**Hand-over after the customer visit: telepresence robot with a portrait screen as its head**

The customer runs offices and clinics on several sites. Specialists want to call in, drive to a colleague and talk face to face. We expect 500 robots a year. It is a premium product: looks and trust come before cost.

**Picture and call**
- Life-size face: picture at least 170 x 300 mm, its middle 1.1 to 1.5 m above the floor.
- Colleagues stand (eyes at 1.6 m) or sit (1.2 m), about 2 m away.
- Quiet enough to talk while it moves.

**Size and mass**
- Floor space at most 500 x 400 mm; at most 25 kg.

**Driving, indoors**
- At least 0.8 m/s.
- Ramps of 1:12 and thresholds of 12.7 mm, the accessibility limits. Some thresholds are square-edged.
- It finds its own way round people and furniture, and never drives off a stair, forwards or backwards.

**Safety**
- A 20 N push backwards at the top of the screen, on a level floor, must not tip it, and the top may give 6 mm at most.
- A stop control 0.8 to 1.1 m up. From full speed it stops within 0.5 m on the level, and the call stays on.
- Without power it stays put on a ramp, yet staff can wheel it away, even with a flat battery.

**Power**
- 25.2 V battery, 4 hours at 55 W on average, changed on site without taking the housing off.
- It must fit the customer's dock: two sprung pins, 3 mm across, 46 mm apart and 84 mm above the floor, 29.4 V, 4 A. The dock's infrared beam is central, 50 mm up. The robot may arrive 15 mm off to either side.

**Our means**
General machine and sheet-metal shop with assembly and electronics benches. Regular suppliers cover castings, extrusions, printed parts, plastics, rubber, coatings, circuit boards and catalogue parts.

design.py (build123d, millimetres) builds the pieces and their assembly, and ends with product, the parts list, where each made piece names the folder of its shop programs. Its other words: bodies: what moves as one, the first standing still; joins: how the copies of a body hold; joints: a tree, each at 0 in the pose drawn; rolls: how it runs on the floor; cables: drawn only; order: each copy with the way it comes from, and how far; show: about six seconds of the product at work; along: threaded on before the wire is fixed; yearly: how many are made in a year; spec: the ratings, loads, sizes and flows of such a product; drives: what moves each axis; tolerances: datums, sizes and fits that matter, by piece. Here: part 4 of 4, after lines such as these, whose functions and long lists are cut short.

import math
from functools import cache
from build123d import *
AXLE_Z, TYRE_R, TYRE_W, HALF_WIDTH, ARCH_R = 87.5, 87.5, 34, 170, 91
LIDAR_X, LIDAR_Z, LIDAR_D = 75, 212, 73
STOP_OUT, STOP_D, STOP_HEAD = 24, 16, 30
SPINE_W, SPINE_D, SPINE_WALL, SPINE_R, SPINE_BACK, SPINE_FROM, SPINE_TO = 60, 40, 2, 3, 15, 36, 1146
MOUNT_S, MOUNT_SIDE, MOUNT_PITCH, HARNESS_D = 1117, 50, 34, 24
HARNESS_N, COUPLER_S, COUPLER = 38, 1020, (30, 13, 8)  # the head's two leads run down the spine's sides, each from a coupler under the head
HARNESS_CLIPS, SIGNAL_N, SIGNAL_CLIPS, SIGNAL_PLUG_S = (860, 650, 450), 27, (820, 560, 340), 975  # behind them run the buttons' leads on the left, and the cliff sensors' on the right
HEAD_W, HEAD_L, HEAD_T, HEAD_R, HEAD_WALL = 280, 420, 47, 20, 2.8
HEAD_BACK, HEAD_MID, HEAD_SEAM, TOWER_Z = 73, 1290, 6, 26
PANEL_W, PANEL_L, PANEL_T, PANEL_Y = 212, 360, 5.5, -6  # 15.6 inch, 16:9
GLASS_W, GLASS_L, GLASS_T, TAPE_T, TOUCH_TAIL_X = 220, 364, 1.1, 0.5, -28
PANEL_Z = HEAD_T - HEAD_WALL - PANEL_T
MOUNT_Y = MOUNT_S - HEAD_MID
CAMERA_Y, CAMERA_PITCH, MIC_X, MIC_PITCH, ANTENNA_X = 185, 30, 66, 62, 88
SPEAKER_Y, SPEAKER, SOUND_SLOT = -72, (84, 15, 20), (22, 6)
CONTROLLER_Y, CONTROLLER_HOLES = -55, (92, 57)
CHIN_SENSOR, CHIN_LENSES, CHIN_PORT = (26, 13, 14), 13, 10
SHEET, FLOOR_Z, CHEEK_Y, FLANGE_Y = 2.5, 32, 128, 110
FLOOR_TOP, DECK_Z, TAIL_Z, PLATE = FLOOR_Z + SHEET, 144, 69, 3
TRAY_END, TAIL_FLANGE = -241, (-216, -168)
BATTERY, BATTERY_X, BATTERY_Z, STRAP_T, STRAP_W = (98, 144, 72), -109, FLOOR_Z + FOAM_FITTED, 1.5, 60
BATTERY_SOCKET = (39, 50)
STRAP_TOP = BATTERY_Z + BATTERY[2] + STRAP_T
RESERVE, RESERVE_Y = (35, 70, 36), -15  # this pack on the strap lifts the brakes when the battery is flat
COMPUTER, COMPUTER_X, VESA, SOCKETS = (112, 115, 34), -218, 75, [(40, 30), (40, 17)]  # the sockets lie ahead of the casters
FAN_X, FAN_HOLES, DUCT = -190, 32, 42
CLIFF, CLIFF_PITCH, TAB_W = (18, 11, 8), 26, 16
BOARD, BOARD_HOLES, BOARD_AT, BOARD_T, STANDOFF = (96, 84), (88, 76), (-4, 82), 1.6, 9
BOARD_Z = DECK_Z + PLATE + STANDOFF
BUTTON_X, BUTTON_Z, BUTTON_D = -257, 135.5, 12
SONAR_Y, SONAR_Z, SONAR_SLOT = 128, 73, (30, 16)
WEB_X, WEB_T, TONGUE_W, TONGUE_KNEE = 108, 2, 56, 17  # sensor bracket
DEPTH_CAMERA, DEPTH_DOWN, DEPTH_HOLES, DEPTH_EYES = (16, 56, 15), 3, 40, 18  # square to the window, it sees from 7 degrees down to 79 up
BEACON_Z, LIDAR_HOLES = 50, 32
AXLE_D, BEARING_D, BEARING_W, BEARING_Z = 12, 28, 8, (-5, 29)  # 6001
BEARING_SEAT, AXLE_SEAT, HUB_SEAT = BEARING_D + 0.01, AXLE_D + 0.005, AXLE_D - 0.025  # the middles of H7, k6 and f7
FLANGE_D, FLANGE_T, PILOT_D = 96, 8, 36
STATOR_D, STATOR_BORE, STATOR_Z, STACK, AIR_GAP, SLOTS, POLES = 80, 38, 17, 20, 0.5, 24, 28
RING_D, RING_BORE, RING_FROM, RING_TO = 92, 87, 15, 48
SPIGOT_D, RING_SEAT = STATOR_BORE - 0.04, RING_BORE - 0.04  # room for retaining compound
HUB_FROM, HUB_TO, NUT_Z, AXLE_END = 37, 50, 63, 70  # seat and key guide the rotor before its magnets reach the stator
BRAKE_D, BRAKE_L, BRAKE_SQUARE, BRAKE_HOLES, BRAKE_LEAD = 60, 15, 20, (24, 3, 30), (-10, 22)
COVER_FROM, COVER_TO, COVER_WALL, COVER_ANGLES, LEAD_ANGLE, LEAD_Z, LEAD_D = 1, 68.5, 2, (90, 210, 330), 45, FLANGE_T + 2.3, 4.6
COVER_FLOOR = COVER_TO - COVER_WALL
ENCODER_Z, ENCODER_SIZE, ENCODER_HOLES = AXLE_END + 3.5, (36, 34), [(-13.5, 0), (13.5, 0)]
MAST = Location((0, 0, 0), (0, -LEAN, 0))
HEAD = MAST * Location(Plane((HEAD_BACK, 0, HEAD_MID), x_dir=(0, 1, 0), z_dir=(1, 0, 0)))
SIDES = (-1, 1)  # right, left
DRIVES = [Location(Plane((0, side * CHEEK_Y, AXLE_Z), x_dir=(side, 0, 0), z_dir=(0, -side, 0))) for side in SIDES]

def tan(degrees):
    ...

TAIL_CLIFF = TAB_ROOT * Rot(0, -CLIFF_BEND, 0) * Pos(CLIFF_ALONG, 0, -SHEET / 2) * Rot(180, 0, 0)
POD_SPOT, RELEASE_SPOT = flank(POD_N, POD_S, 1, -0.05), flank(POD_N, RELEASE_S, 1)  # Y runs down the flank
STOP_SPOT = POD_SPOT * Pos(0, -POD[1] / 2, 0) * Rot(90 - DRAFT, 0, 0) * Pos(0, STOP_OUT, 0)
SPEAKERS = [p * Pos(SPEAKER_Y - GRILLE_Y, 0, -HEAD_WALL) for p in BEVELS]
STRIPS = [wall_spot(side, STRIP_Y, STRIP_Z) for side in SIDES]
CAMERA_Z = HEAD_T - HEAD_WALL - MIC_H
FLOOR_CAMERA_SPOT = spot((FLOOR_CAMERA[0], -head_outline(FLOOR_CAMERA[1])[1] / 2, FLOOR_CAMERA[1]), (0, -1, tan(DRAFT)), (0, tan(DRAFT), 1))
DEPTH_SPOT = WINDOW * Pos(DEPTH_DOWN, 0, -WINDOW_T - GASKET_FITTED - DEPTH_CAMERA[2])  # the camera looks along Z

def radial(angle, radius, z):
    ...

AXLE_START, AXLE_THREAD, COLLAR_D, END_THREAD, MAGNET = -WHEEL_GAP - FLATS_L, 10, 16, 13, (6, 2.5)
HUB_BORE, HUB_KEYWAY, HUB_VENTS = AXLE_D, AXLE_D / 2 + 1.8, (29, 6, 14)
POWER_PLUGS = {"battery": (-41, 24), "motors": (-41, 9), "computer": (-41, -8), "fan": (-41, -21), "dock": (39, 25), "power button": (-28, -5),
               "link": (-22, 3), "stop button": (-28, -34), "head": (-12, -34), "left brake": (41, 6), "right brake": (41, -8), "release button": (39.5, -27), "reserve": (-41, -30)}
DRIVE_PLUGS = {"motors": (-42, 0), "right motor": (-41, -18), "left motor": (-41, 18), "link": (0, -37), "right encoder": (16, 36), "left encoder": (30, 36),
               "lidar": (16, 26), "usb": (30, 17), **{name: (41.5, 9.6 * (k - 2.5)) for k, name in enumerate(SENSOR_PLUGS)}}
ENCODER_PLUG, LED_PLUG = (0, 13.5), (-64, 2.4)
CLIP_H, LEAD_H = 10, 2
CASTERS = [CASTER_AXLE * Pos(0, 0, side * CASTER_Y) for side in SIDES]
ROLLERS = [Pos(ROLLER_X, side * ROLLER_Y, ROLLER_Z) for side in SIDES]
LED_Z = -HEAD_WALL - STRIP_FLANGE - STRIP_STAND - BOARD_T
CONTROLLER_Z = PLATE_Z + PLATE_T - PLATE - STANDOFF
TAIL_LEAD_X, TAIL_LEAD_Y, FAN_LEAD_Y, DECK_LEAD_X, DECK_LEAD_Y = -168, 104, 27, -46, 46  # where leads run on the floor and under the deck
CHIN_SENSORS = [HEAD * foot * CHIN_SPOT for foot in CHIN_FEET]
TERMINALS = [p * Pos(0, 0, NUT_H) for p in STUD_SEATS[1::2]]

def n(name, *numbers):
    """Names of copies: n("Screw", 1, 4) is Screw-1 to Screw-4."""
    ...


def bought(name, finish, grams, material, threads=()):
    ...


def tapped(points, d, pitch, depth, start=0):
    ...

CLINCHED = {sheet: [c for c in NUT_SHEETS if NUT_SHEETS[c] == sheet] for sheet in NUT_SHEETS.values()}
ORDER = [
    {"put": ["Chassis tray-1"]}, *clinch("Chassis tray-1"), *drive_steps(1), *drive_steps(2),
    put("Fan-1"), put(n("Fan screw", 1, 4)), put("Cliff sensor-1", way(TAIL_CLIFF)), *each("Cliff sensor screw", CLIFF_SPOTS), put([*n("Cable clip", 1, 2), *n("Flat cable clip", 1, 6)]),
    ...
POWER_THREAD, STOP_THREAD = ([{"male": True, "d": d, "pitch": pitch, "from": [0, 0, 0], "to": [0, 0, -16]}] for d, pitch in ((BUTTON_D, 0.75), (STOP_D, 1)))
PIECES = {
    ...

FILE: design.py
    "Brake release button": bought("momentary push switch 12 mm, two normally open contacts, 36 V 2 A", "stainless steel", 9, "stainless steel 304", POWER_THREAD),
    "Stop button": bought("latching mushroom stop switch 16 mm, head 30, two normally closed contacts, 36 V 2 A", "red plastic", 18, "PA6", STOP_THREAD),
    "Stop nut": bought("panel nut M16 x 1", "nickel", 2, "brass C360", tapped([(0, 0)], STOP_D, 1, 3)),
    "Button nut": bought("panel nut M12 x 0.75", "nickel", 1, "brass C360", tapped([(0, 0)], BUTTON_D, 0.75, 2)),
    "Cable clip": bought("adhesive stand-off cable clip for 5 mm", "black plastic", 0.5, "PA6"), "Head coupler": bought("USB-C coupler, socket to socket", "black plastic", 5, "ABS"),
    "Head plug": bought("latching in-line plug and socket, two poles, 5 A", "white plastic", 3, "PA6"),
    "Sensor plug": bought("latching in-line plug and socket, six poles, 1 A", "black plastic", 3, "PA6"), "Flat cable clip": bought("adhesive flat cable clip for 2 mm", "black plastic", 0.3, "PA6"),
    "Grommet": bought("cable grommet for a 24 mm hole", "black rubber", 2, "rubber EPDM"),
    "Display panel": bought("LCD panel 15.6 inch 1920 x 1080, 12 V 8 W", "#101014 plastic", 520, "PC"),
    "Touch glass": bought("capacitive touch glass 15.6 inch", "#0c0c10 plastic", 220, "glass"),
    "Glass tape": bought("double-sided acrylic foam tape 0.5", "black foam", 3, "foam"),
    "Display controller": bought("display controller with USB hub, audio amplifier and Wi-Fi, 12 V 6 W", "green plastic", 60, "FR4"),
    "Call camera": bought("USB camera module 110 degrees 5 V", "black plastic", 5, "FR4"), "Floor camera": bought("fisheye USB camera with bezel 5 V", "black plastic", 8, "ABS"),
    "Microphone array": bought("USB array of four microphones 5 V", "green plastic", 5, "FR4"),
    "Speaker": bought("boxed speaker 4 ohm 3 W", "black plastic", 32, "ABS"), "Antenna": bought("adhesive Wi-Fi antenna", "black plastic", 1, "FR4"),
}

TURNING = ("Wheel", "Wheel insert", "Tyre", "Wheel washer", "Wheel screw, thread lock", "Axle", "Key", "Bearing spacer", "Rotor", "Rotor hub", "Brake hub", "Brake disc", "Axle nut, thread lock", "Encoder magnet")
HANDS = {1: "right", 2: "left"}

JOINS = [
    *([f"Bearing inner ring-{b}", f"Axle-{(b + 1) // 2}", "press"] for b in range(1, 5)),
    *([f"Wheel-{k}", f"Wheel insert-{k}", "overmould"] for k in HANDS), *([c, "Mast spine-1", "press"] for c in n("Spine dowel", 1, 2)),
    # Stator, magnet ring and magnet take retaining compound; the tyre is stretched over the crowned rim and bonded, but drawn at its fitted size
    *([f"{a}-{k}", f"{b}-{k}", "glue"] for k in HANDS for a, b in (("Stator", "Stator carrier"), ("Rotor", "Rotor hub"), ("Encoder magnet", "Axle"), ("Tyre", "Wheel"))),
    # Nuts and standoffs clinch the sheet into their grooves; they are pressed in before it is coated, with their threads plugged
    *([c, host, "press"] for host, copies in (*CLINCHED.items(), ("Electronics deck-1", n("Deck standoff", 1, 8)), ("Head plate-1", n("Head standoff", 1, 4))) for c in copies),
    *([f"Contact stud-{k}", f"Charging contact-{(k + 1) // 2}", "press"] for k in range(1, 5)),
    # The knurled inserts are melted in with a hot tip
    *([c, host, "press"] for host, copies in (("Head bezel-1", n("Head insert", 1, 14)), ("Mast front cover-1", n("Cover insert", 1, 3)), ("Mast rear cover-1", n("Lug insert", 1, 11))) for c in copies),
    *([c, "Mast spine-1", "crimp"] for c in n("Rivet nut", 1, 4)),  # each is upset behind the wall with a pulling tool
    # Glass, speakers, pads, seal, gasket, loop, reserve pack, antennas, clips and couplers are held by adhesive tape
    *([c, host, "glue"] for host, copies in (("Head bezel-1", ["Glass tape-1", "Floor camera-1", *n("Speaker", 1, 2), *n("Speaker grille", 1, 2), *n("Light strip", 1, 2)]),
                                            ("Glass tape-1", ["Touch glass-1"]), ("Head plate-1", n("Panel pad", 1, 2)),
                                            ("Head back-1", n("Antenna", 1, 2)), ("Base shell-1", ["Nose window-1"]), ("Battery door-1", n("Battery pad", 1, 2)),
                                            ("Battery-1", ["Battery loop-1"]), ("Battery strap-1", ["Reserve pack-1"]), ("Caster plate-1", ["Duct seal-1"]), ("Depth camera-1", ["Camera gasket-1"]),
                                            ("Chassis tray-1", n("Cable clip", 1, 2) + n("Flat cable clip", 1, 6)), ("Electronics deck-1", n("Cable clip", 3, 4)),
                                            ("Mast spine-1", ["Head coupler-1", "Head plug-1", "Sensor plug-1", *n("Cable clip", 5, 16)])) for c in copies),
]


def cable(d, colour, *corners):
    """Straight runs between the corners, which it rounds at a little over three diameters."""
    points = [Vector(c) for c in corners]
    ways = [(b - a).normalized() for a, b in zip(points, points[1:])]
    through = [(points[0], ways[0])]
    for p, u, v in zip(points[1:], ways, ways[1:]):
        lead = 3.3 * d * tan(u.get_angle(v) / 2)
        through += [(p - u * lead, u), (p + v * lead, v)]
    through.append((points[-1], ways[-1]))
    return {"d": d, "finish": f"{colour} rubber", "through": [["base", [round(v, 2) for v in p], [round(v, 4) for v in u]] for p, u in through]}


def within(frame, *points):
    return [(frame * Pos(p)).position for p in points]


def riser(side, name, top):
    """Up from a plug of the power board (1) or the drive board (-1)."""
    x, y = (POWER_PLUGS if side > 0 else DRIVE_PLUGS)[name]
    return [(BOARD_AT[0] + x, side * BOARD_AT[1] + y, z) for z in (BOARD_Z + BOARD_T, top)]


def front_plug(name, to_x):
    """Forward from a sensor's plug at the drive board's front edge."""
    (x, y, z), _ = riser(-1, name, 0)
    return [(x + 1, y, z + 2), (to_x, y, z + 2)]


def socket(side, k, out):
    """Sideways into one of the computer's sockets."""
    return [(COMPUTER_X + SOCKETS[k][0], side * y, TAIL_Z + PLATE + SOCKETS[k][1]) for y in (out, COMPUTER[1] / 2 - 4)]


def to_stator(drive):
    return [(drive * radial(LEAD_ANGLE, r, LEAD_Z)).position for r in (67, STATOR_D / 2 - 3)]


def to_encoder(drive, top):
    return within(drive, *((ENCODER_PLUG[0], y, ENCODER_Z - 1.4) for y in (top - AXLE_Z, ENCODER_PLUG[1])))


def encoder_leads(*corners):
    """Supply and ground, and between them the three signal cores in a sheath."""
    first, *middle, turn, last = map(Vector, corners)
    return [cable(d, colour, first + Vector(shift, 0, 0), *(p + Vector(shift, shift, shift) for p in middle), turn + Vector(shift, 0, shift), last + Vector(shift, 0, 0))
            for d, colour, shift in ((1, "red", 2), (2, "grey", 0), (1, "black", -2))]


def power_leads(first, *further):
    """Two wires of 1.5 mm2 between the pins of XT30 plugs; further gives each corner with the plus wire's offset from it."""
    return [cable(3, colour, Vector(first) + Vector(0, 2.5 * side, 0), *(Vector(p) + Vector(shift) * side for p, shift in further)) for colour, side in (("red", 1), ("black", -1))]


def to_tail(side):
    """Past the battery's end, through its clip, and through the flat clips in under the trim weights."""
    y, low = side * TAIL_LEAD_Y, FLOOR_TOP + LEAD_H
    return [(-82, y, 100), (-105, y, FLOOR_TOP + CLIP_H), (-138, y, FLOOR_TOP + CLIP_H), (-152, y, low), (TAIL_LEAD_X, y, low), (TAIL_LEAD_X, side * FAN_LEAD_Y, low)]


def from_head(side):
    """From the display controller through the head's mount, and out of the spine's side to a coupler."""
    y, low = side * SPINE_W / 2, side * (SPINE_W + COUPLER[2]) / 2
    return (within(HEAD, (11 * side, CONTROLLER_Y - 32, 17), (11 * side, -105, 17), (4 * side, -135, 19), (4 * side, MOUNT_Y, 19))
            + within(MAST, *((HARNESS_N, at, s) for at, s in ((4 * side, MOUNT_S), (1.5 * y, MOUNT_S), (1.5 * y, MOUNT_S - 40), (low, COUPLER_S + 28), (low, COUPLER_S + COUPLER[0] / 2)))))


def down_the_spine(side, to_s):
    """From a coupler through the clips."""
    low, high = side * (SPINE_W + COUPLER[2]) / 2, side * (SPINE_W / 2 + CLIP_H)
    return within(MAST, *((HARNESS_N, at, s) for at, s in ((low, COUPLER_S - COUPLER[0] / 2), (low, COUPLER_S - 80), (high, COUPLER_S - 120), (high, to_s))))


def to_brake(drive, y):
    """Straight in to the brake's back."""
    return within(drive, (*BRAKE_LEAD, CHEEK_Y - y), (*BRAKE_LEAD, COVER_FLOOR))


def from_chin(side):
    """From a front cliff sensor through the head's mount, and out of the spine's right side to the in-line plug."""
    x, over, at, low = 1.1 * side, MOUNT_Y + 6.5, SIGNAL_N - 1.1 * side, -(SPINE_W + COUPLER[2]) / 2
    return (within(CHIN_SENSORS[side > 0], *((-side * out, 0, CHIN_SENSOR[2] / 2) for out in (CHIN_SENSOR[0] / 2, 34)))
            + within(HEAD, (side * 34, -142, 11), (x, -140, 12), (x, over, 12.5))
            + within(MAST, *((at + 5, y, HEAD_MID + over) for y in (x, -40)), (at, -40, MOUNT_S - 40), (at, low, SIGNAL_PLUG_S + 50), (at, low, SIGNAL_PLUG_S + COUPLER[0] / 2)))


def to_cliff_plug(side, name):
    """From the in-line plug through the clips, over the drive board, and back into its front edge."""
    at, low, high = SIGNAL_N + 1.1 * side, -(SPINE_W + COUPLER[2]) / 2, -SPINE_W / 2 - CLIP_H
    end, turn = front_plug(name, 54)
    return [*within(MAST, (at, low, SIGNAL_PLUG_S - COUPLER[0] / 2), (at, low, COUPLER_S - 80), (at, high, COUPLER_S - 120), (at, high, 300)),
            (-6, turn[1], 222), (14, turn[1], 186), (turn[0], turn[1], turn[2] + 14), turn, end]


def from_button(place, at, *corners):
    """Out of a button's side, and down the spine through the clips."""
    y = SPINE_W / 2 + CLIP_H
    points = within(MAST * place, *corners)
    s = (MAST.inverse() * Pos(points[-1])).position.Z
    return points + within(MAST, (at, y, s - 30), (at, y, 280))


def to_terminal(k):
    """Down behind the skirt and into a ring terminal's barrel."""
    return within(TERMINALS[k], (0, 26, 2), (0, 14, 2))


def to_sonar(side):
    return [(98, side * 98, 112), (WEB_X + 3, side * SONAR_Y, 106), (WEB_X + 3, side * SONAR_Y, SONAR_Z + 16)]


def to_controller(side, dy):
    return [(side * x, CONTROLLER_Y + dy, CONTROLLER_Z - 4) for x in (64, 47.5)]


def from_strip(place, pin):
    return within(place, *((LED_PLUG[0] + pin, y, z) for y, z in ((LED_PLUG[1], LED_Z + 3.1), (9, LED_Z + 3.1), (9, -40 - 4 * pin))))


# Rails, none of them shown:
#   25.2 V (29.4 at most)  battery, 20 A fuse, soft-start main switch: the power button turns it on, and the controller holds it until the computer has shut down
#   charge, 29.4 V, 4 A  from the dock, which holds the charger, through the two contacts, a 6.3 A fuse and a 10 A Schottky diode; the controller reads the contacts' voltage
#   motors, 25.2 V, 12 A peak  from the soft-start drive switch; three half bridges a motor on the drive board. At 0.6 N m/A a phase carries 5 A rated and 10 A peak,
#       and at full speed and peak torque a motor takes 6 A from the rail. Braking returns 19 W at most through the switch, to the pack and the 30 W or more of electronics
#       Hall sensors in two phases of each motor give its current in both directions, and at 12.5 A shut the bridges off by themselves; each motor has a 7 A fuse and a thermistor
#   brakes, 25.2 V, 0.4 A  two switches on the power board, pulsed to half the voltage once they have lifted. While the release button is held they hang straight on the battery,
#       through a 1 A fuse, so that the robot can be wheeled when it is stopped, off or flat: the controller shuts down with a tenth of the charge left, which lifts them for 2 hours
#       The reserve pack joins the release button's supply through a diode, and a second diode, after the 1 A fuse, keeps it from draining into the battery. It lifts them for 3 hours more, even with the battery dead; the controller reads its voltage at each start
#   12 V, 6 A  converter on the power board, with a fuse for each branch: computer 2.1 A, head 1.3 A (controller, panel, speakers, LED boards, USB cameras and microphones), fan 0.1 A
#   5 V, 1.5 A  converter on the drive board, fed ahead of the drive switch: lidar 0.5 A, two sonars, three cliff sensors, dock receiver
#   3.3 V, 0.2 A  regulator on the drive board: controller, inertial sensor and both encoders (SSI)
# Ground meets the chassis at one screw of the power board
# A single cable is a sheath with all the cores of its plug: two for a supply or brake, three for a range sensor, five for a motor with its thermistor, four or more for the stop and release buttons, the link, USB and the lidar. Its plugs are left out
# The drive board reads encoders, lidar, range sensors and dock receiver, and talks to the computer over USB. The head has 12 V and one USB-C cable for video and data.
# One contact of the stop button opens the drive switch; the other drops both brakes and disables the bridges. The controller arms them again only after a reset.
# The brakes slow it with 34 N, and the current loop holds the motors to the same (2.5 A) when they brake or back: 0.37 m from 0.92 m/s. It would tip forward at 52 N, and a 1:12 ramp pulls with 19 N, so it goes down one at 0.6 m/s at most.
# Forward they pull with up to 96 N (7 A); a square 12.7 threshold under the casters takes 69, at a tyre friction of 0.45. A fault opens the bridges and never shorts the phases. It backs at 0.25 m/s.
CABLES = [
    *power_leads(riser(1, "battery", 0)[0], *((p, (0, 2.5, 0)) for p in (  # the loop lets the pack down through its door
        riser(1, "battery", 202)[1], (-84, 106, 202), (-128, 66, 168), (-116, 50, 140), *((BATTERY_X + BATTERY_SOCKET[0], BATTERY_SOCKET[1], z) for z in (140, BATTERY_Z + BATTERY[2] + 4))))),
    *power_leads(riser(1, "motors", 0)[0], (riser(1, "motors", 212)[1], (2, 2.5, 0)), (riser(-1, "motors", 212)[1], (2, 2.5, 0)), (riser(-1, "motors", 0)[0], (0, 2.5, 0))),
    cable(4, "red", *riser(1, "link", 202), (-26, -60, 202), *riser(-1, "link", 196)[::-1]),
    cable(3.5, "black", *riser(1, "computer", 184), (-95, 84, 184), (-140, 96, 140), *socket(1, 0, 96)),
    cable(2, "black", *riser(1, "fan", 176), (-66, 66, 170), *to_tail(1), *((FAN_X, y, FLOOR_TOP + LEAD_H) for y in (FAN_LEAD_Y, 20))),
    cable(2, "red", *riser(1, "reserve", 168), *((BATTERY_X, 5, z) for z in (168, STRAP_TOP + RESERVE[2]))),
    cable(2, "black", *riser(1, "power button", 196), (-70, 50, 196), (-150, 30, 150), (-236, 0, 117), (BUTTON_X + 4.5, 0, 117)),
    cable(2.4, "yellow", *from_button(STOP_SPOT, SIGNAL_N - 1.25, (0, -6.5, -19), (0, -STOP_OUT - 18, -19)), *riser(1, "stop button", 225)[::-1]),
    cable(2.4, "green", *from_button(RELEASE_SPOT, SIGNAL_N + 1.25, (0, 4.5, -19), (0, 16, -19)), (-2, 58, 222), (14, 56, 190), *riser(1, "release button", 182)[::-1]),
    *(cable(2, colour, *((x, y + dy, z) for x, y, z in riser(1, "dock", 183 + dy)), (42, 66, 183 + dy), (84, 64 - dy, 140 + dy), *over, *to_terminal(k))
      for colour, dy, k, over in (("red", 2, 1, [(122, 63, 108)]), ("black", -2, 0, [(92, -44, 124), (122, -63, 108)]))),
    *(cable(2, "white", *corners) for side, name in zip(SIDES, ("right cliff", "left cliff")) for corners in (from_chin(side), to_cliff_plug(side, name))),
    cable(3.5, "red", *down_the_spine(1, 290), *riser(1, "head", 205)[::-1]), cable(3.5, "red", *from_head(1)),
    cable(4.5, "black", *down_the_spine(-1, 235), (-60, -20, 222), (-166, -30, 140), (-178, -80, 136), *socket(-1, 0, 80)), cable(4.5, "black", *from_head(-1)),
    cable(2, "orange", *riser(1, "left brake", 172), (60, 88, 166), (60, 84, 110), (60, 51, 110), *to_brake(DRIVES[1], 51)),
    cable(2, "orange", *riser(1, "right brake", 172), (62, 74, 166), (64, 70, 122), (64, -50, 110), *to_brake(DRIVES[0], 50)),
    cable(3, "grey", *riser(-1, "usb", 188), (-30, -73, 188), (-98, -78, 186), (-140, -96, 140), *socket(-1, 1, 96)),
    cable(3.5, "grey", *within(DEPTH_SPOT, (0, DEPTH_CAMERA[1] / 2, 5), (0, 46, 5)), (70, 46, 103), (-25, 46, 103), (-50, 48, 117), (-72, 72, 120), (-150, 78, 122), *socket(1, 1, 80)),
    cable(4.5, "blue", *riser(-1, "right motor", 192), (-78, -100, 192), (-78, -112, 133), *to_stator(DRIVES[0])),
    cable(4.5, "blue", *riser(-1, "left motor", 192), (-78, -60, 192), *((x, y, DECK_Z - CLIP_H) for x, y in ((-78, -56), (DECK_LEAD_X, -28), (DECK_LEAD_X, DECK_LEAD_Y), (47, DECK_LEAD_Y))), *to_stator(DRIVES[1])),
    *encoder_leads(*riser(-1, "right encoder", 178), (-64, -46, 178), (-64, -48, 150), (-62, -52, 124), *to_encoder(DRIVES[0], 124)),
    *encoder_leads(*riser(-1, "left encoder", 186), (6, -37, 186), (-64, -37, 186), (-64, -30, 126), (-52, 36, 126), (-34, 53, 126), *to_encoder(DRIVES[1], 126)),
    cable(2.5, "black", *riser(-1, "lidar", 178), (44, -55, 178), (LIDAR_X, 0, 180), (LIDAR_X, 0, LIDAR_Z - 6)),
    cable(2, "white", *front_plug("right sonar", 66), (68, -102, 130), *to_sonar(-1)),
    cable(2, "white", *front_plug("left sonar", 76), (77, -64, 142), (77, 80, 138), *to_sonar(1)),
    cable(2, "white", *front_plug("dock receiver", 66), (74, -84, BEACON_Z), (92, -76, BEACON_Z), (WEB_X + 6, -76, BEACON_Z), (WEB_X + 6, -11, BEACON_Z)),
    cable(2, "white", *front_plug("tail cliff", 60), (60, -58, 100), (48, -46, 100), (-55, -46, 100), (-55, -TAIL_LEAD_Y, 100), *to_tail(-1),
          (TRAY_END, -FAN_LEAD_Y, FLOOR_TOP + LEAD_H), *within(TAIL_CLIFF, *((0, y, CLIFF[2] / 2) for y in (-20, -CLIFF[1] / 2)))),
    # In the head
    cable(1, "white", *within(HEAD, (12, CONTROLLER_Y + 31, 19), (12, 0, 19), (30, 40, 19), (30, 40, PANEL_Z))),
    cable(1, "white", *within(HEAD, (-12, CONTROLLER_Y + 31, 19), (-12, 0, 19), (TOUCH_TAIL_X, 60, 24), *((TOUCH_TAIL_X, PANEL_Y + PANEL_L / 2 + 1.2, z) for z in (24, HEAD_T - GLASS_T)))),
    cable(2, "black", *within(HEAD, (0, CONTROLLER_Y + 31, 19), (0, CAMERA_Y, 19), (0, CAMERA_Y, CAMERA_Z - 1.6))),
    cable(2, "black", *within(HEAD, (MIC_X, CAMERA_Y, CAMERA_Z - 1.6), (MIC_X, CAMERA_Y, 24), (62, 0, 24), *to_controller(1, 12))),
    cable(2, "black", *within(HEAD, *within(FLOOR_CAMERA_SPOT, (0, 0, -18), (0, 0, -50)), (-70, -120, 14), *to_controller(-1, -12))),
    *(cable(1.2, colour, *within(HEAD, *within(place, *((CONTROLLER_Y + dy - SPEAKER_Y, 0, -SPEAKER[2] - z) for z in (0, 7.5))), to_controller(side, dy)[1]))
      for side, place in zip(SIDES, SPEAKERS) for colour, dy in (("red", -4), ("black", -6))),
    *(cable(0.9, colour, *within(HEAD, *from_strip(place, pin), (side * (76 - 4 * pin), -20, 17), *to_controller(side, 6 + 2 * pin)))
      for side, place in zip(SIDES, STRIPS) for colour, pin in (("red", 0.5), ("black", -0.5))),
    *(cable(1.1, "black", *within(HEAD, (side * ANTENNA_X, CAMERA_Y, HEAD_WALL + 1), (side * ANTENNA_X, CAMERA_Y, 11), (side * 80, -20, 11), (side * 78, -55, 12), *to_controller(side, 0))) for side in SIDES),
]

product = {
    "name": "Telepresence robot",
    "yearly": 500,
    "pieces": PIECES,
    "bodies": {
        "base": ["Chassis tray-1"],
        **{f"{hand} wheel": [f"{name}-{k}" for name in TURNING] + n("Bearing inner ring", 2 * k - 1, 2 * k) for k, hand in HANDS.items()},
        **{f"{hand} caster wheel": [f"Caster wheel-{k}"] for k, hand in HANDS.items()},
        **{f"{hand} nose roller": [f"Nose roller-{k}"] for k, hand in HANDS.items()},
        "lidar": ["Lidar head-1"],
    },
    "joins": JOINS,
    "joints": [
        *({"name": f"{hand} wheel", "type": "hinge", "on": "base", "moves": f"{hand} wheel", "at": list(DRIVES[k - 1].position), "axis": [0, 1, 0]} for k, hand in HANDS.items()),
        *({"name": f"{hand} caster", "type": "hinge", "on": "base", "moves": f"{hand} caster wheel", "at": list(CASTERS[k - 1].position), "axis": [0, 1, 0]} for k, hand in HANDS.items()),
        *({"name": f"{hand} roller", "type": "hinge", "on": "base", "moves": f"{hand} nose roller", "at": list(ROLLERS[k - 1].position), "axis": [0, 1, 0]} for k, hand in HANDS.items()),
        {"name": "lidar", "type": "hinge", "on": "base", "moves": "lidar", "at": [LIDAR_X, 0, LIDAR_Z + 10], "axis": [0, 0, 1]},
    ],

    "drives": [
        *({"joint": f"{hand} wheel", "by": [f"Stator-{k}", f"Rotor-{k}"], "rated": 3, "peak": 6, "speed": 600, "brake": True} for k, hand in HANDS.items()),
        {"joint": "lidar", "by": ["Lidar base-1", "Lidar head-1"], "rated": 0.01, "peak": 0.02, "speed": 3600, "brake": False},
    ],
    "rolls": {"along": [1, 0, 0], "wheels": [*([f"{hand} wheel", f"Tyre-{k}"] for k, hand in HANDS.items()), *([f"{hand} caster", f"Caster wheel-{k}"] for k, hand in HANDS.items())]},
    "cables": CABLES,
    "order": ORDER,
    "tolerances": {"Stator carrier": {"general": "ISO 2768-mK", "datums": [[FLANGE_D / 2 - 2, 0, 0], [PILOT_D / 2, 0, BEARING_Z[0] / 2]],
                                      "features": [*({"at": [BEARING_SEAT / 2, 0, z + BEARING_W / 2], "size": "JS7", "ra": 0.8} for z in BEARING_Z),
                                                   {"at": [SPIGOT_D / 2, 0, STATOR_Z + STACK / 2], "size": "js7", "position": 0.05}]},
                   "Rotor hub": {"general": "ISO 2768-mK", "datums": [[7.5, 0, HUB_FROM], [0, HUB_BORE / 2, HUB_TO - 5]],
                                 "features": [{"at": [0, HUB_BORE / 2, HUB_TO - 5], "size": "H7"}, {"at": [RING_SEAT / 2, 0, RING_TO - 2], "size": "js7", "position": 0.05}]},
                   "Axle": {"general": "ISO 2768-mK", "datums": [[COLLAR_D / 2 - 1, 0, BEARING_Z[0]], [0, AXLE_SEAT / 2, 0]],
                            "features": [{"at": [0, AXLE_SEAT / 2, 0], "size": "js6", "ra": 0.8}, {"at": [0, HUB_SEAT / 2, HUB_TO], "size": "js7"}]}},
    "show": [
        {"light": True, "move": {"lidar": 360}, "seconds": 1, "steady": True},
        {"move": {"roll": 550, "lidar": 1080}, "seconds": 2},
        {"move": {"lidar": 1440}, "seconds": 1, "steady": True},
        {"move": {"roll": 0, "lidar": 2160}, "seconds": 2},
    ],
    "spec": {"grams": 24000, "size": [440, 340, 1500], "volts": 25.2, "watts": 55, "run_hours": 4, "use": "indoor",
             "loads": [{"on": "Head bezel-1", "newtons": 20, "way": [-1, 0, 0], "at": list((HEAD * Pos(0, 190, HEAD_T)).position)}]},
}
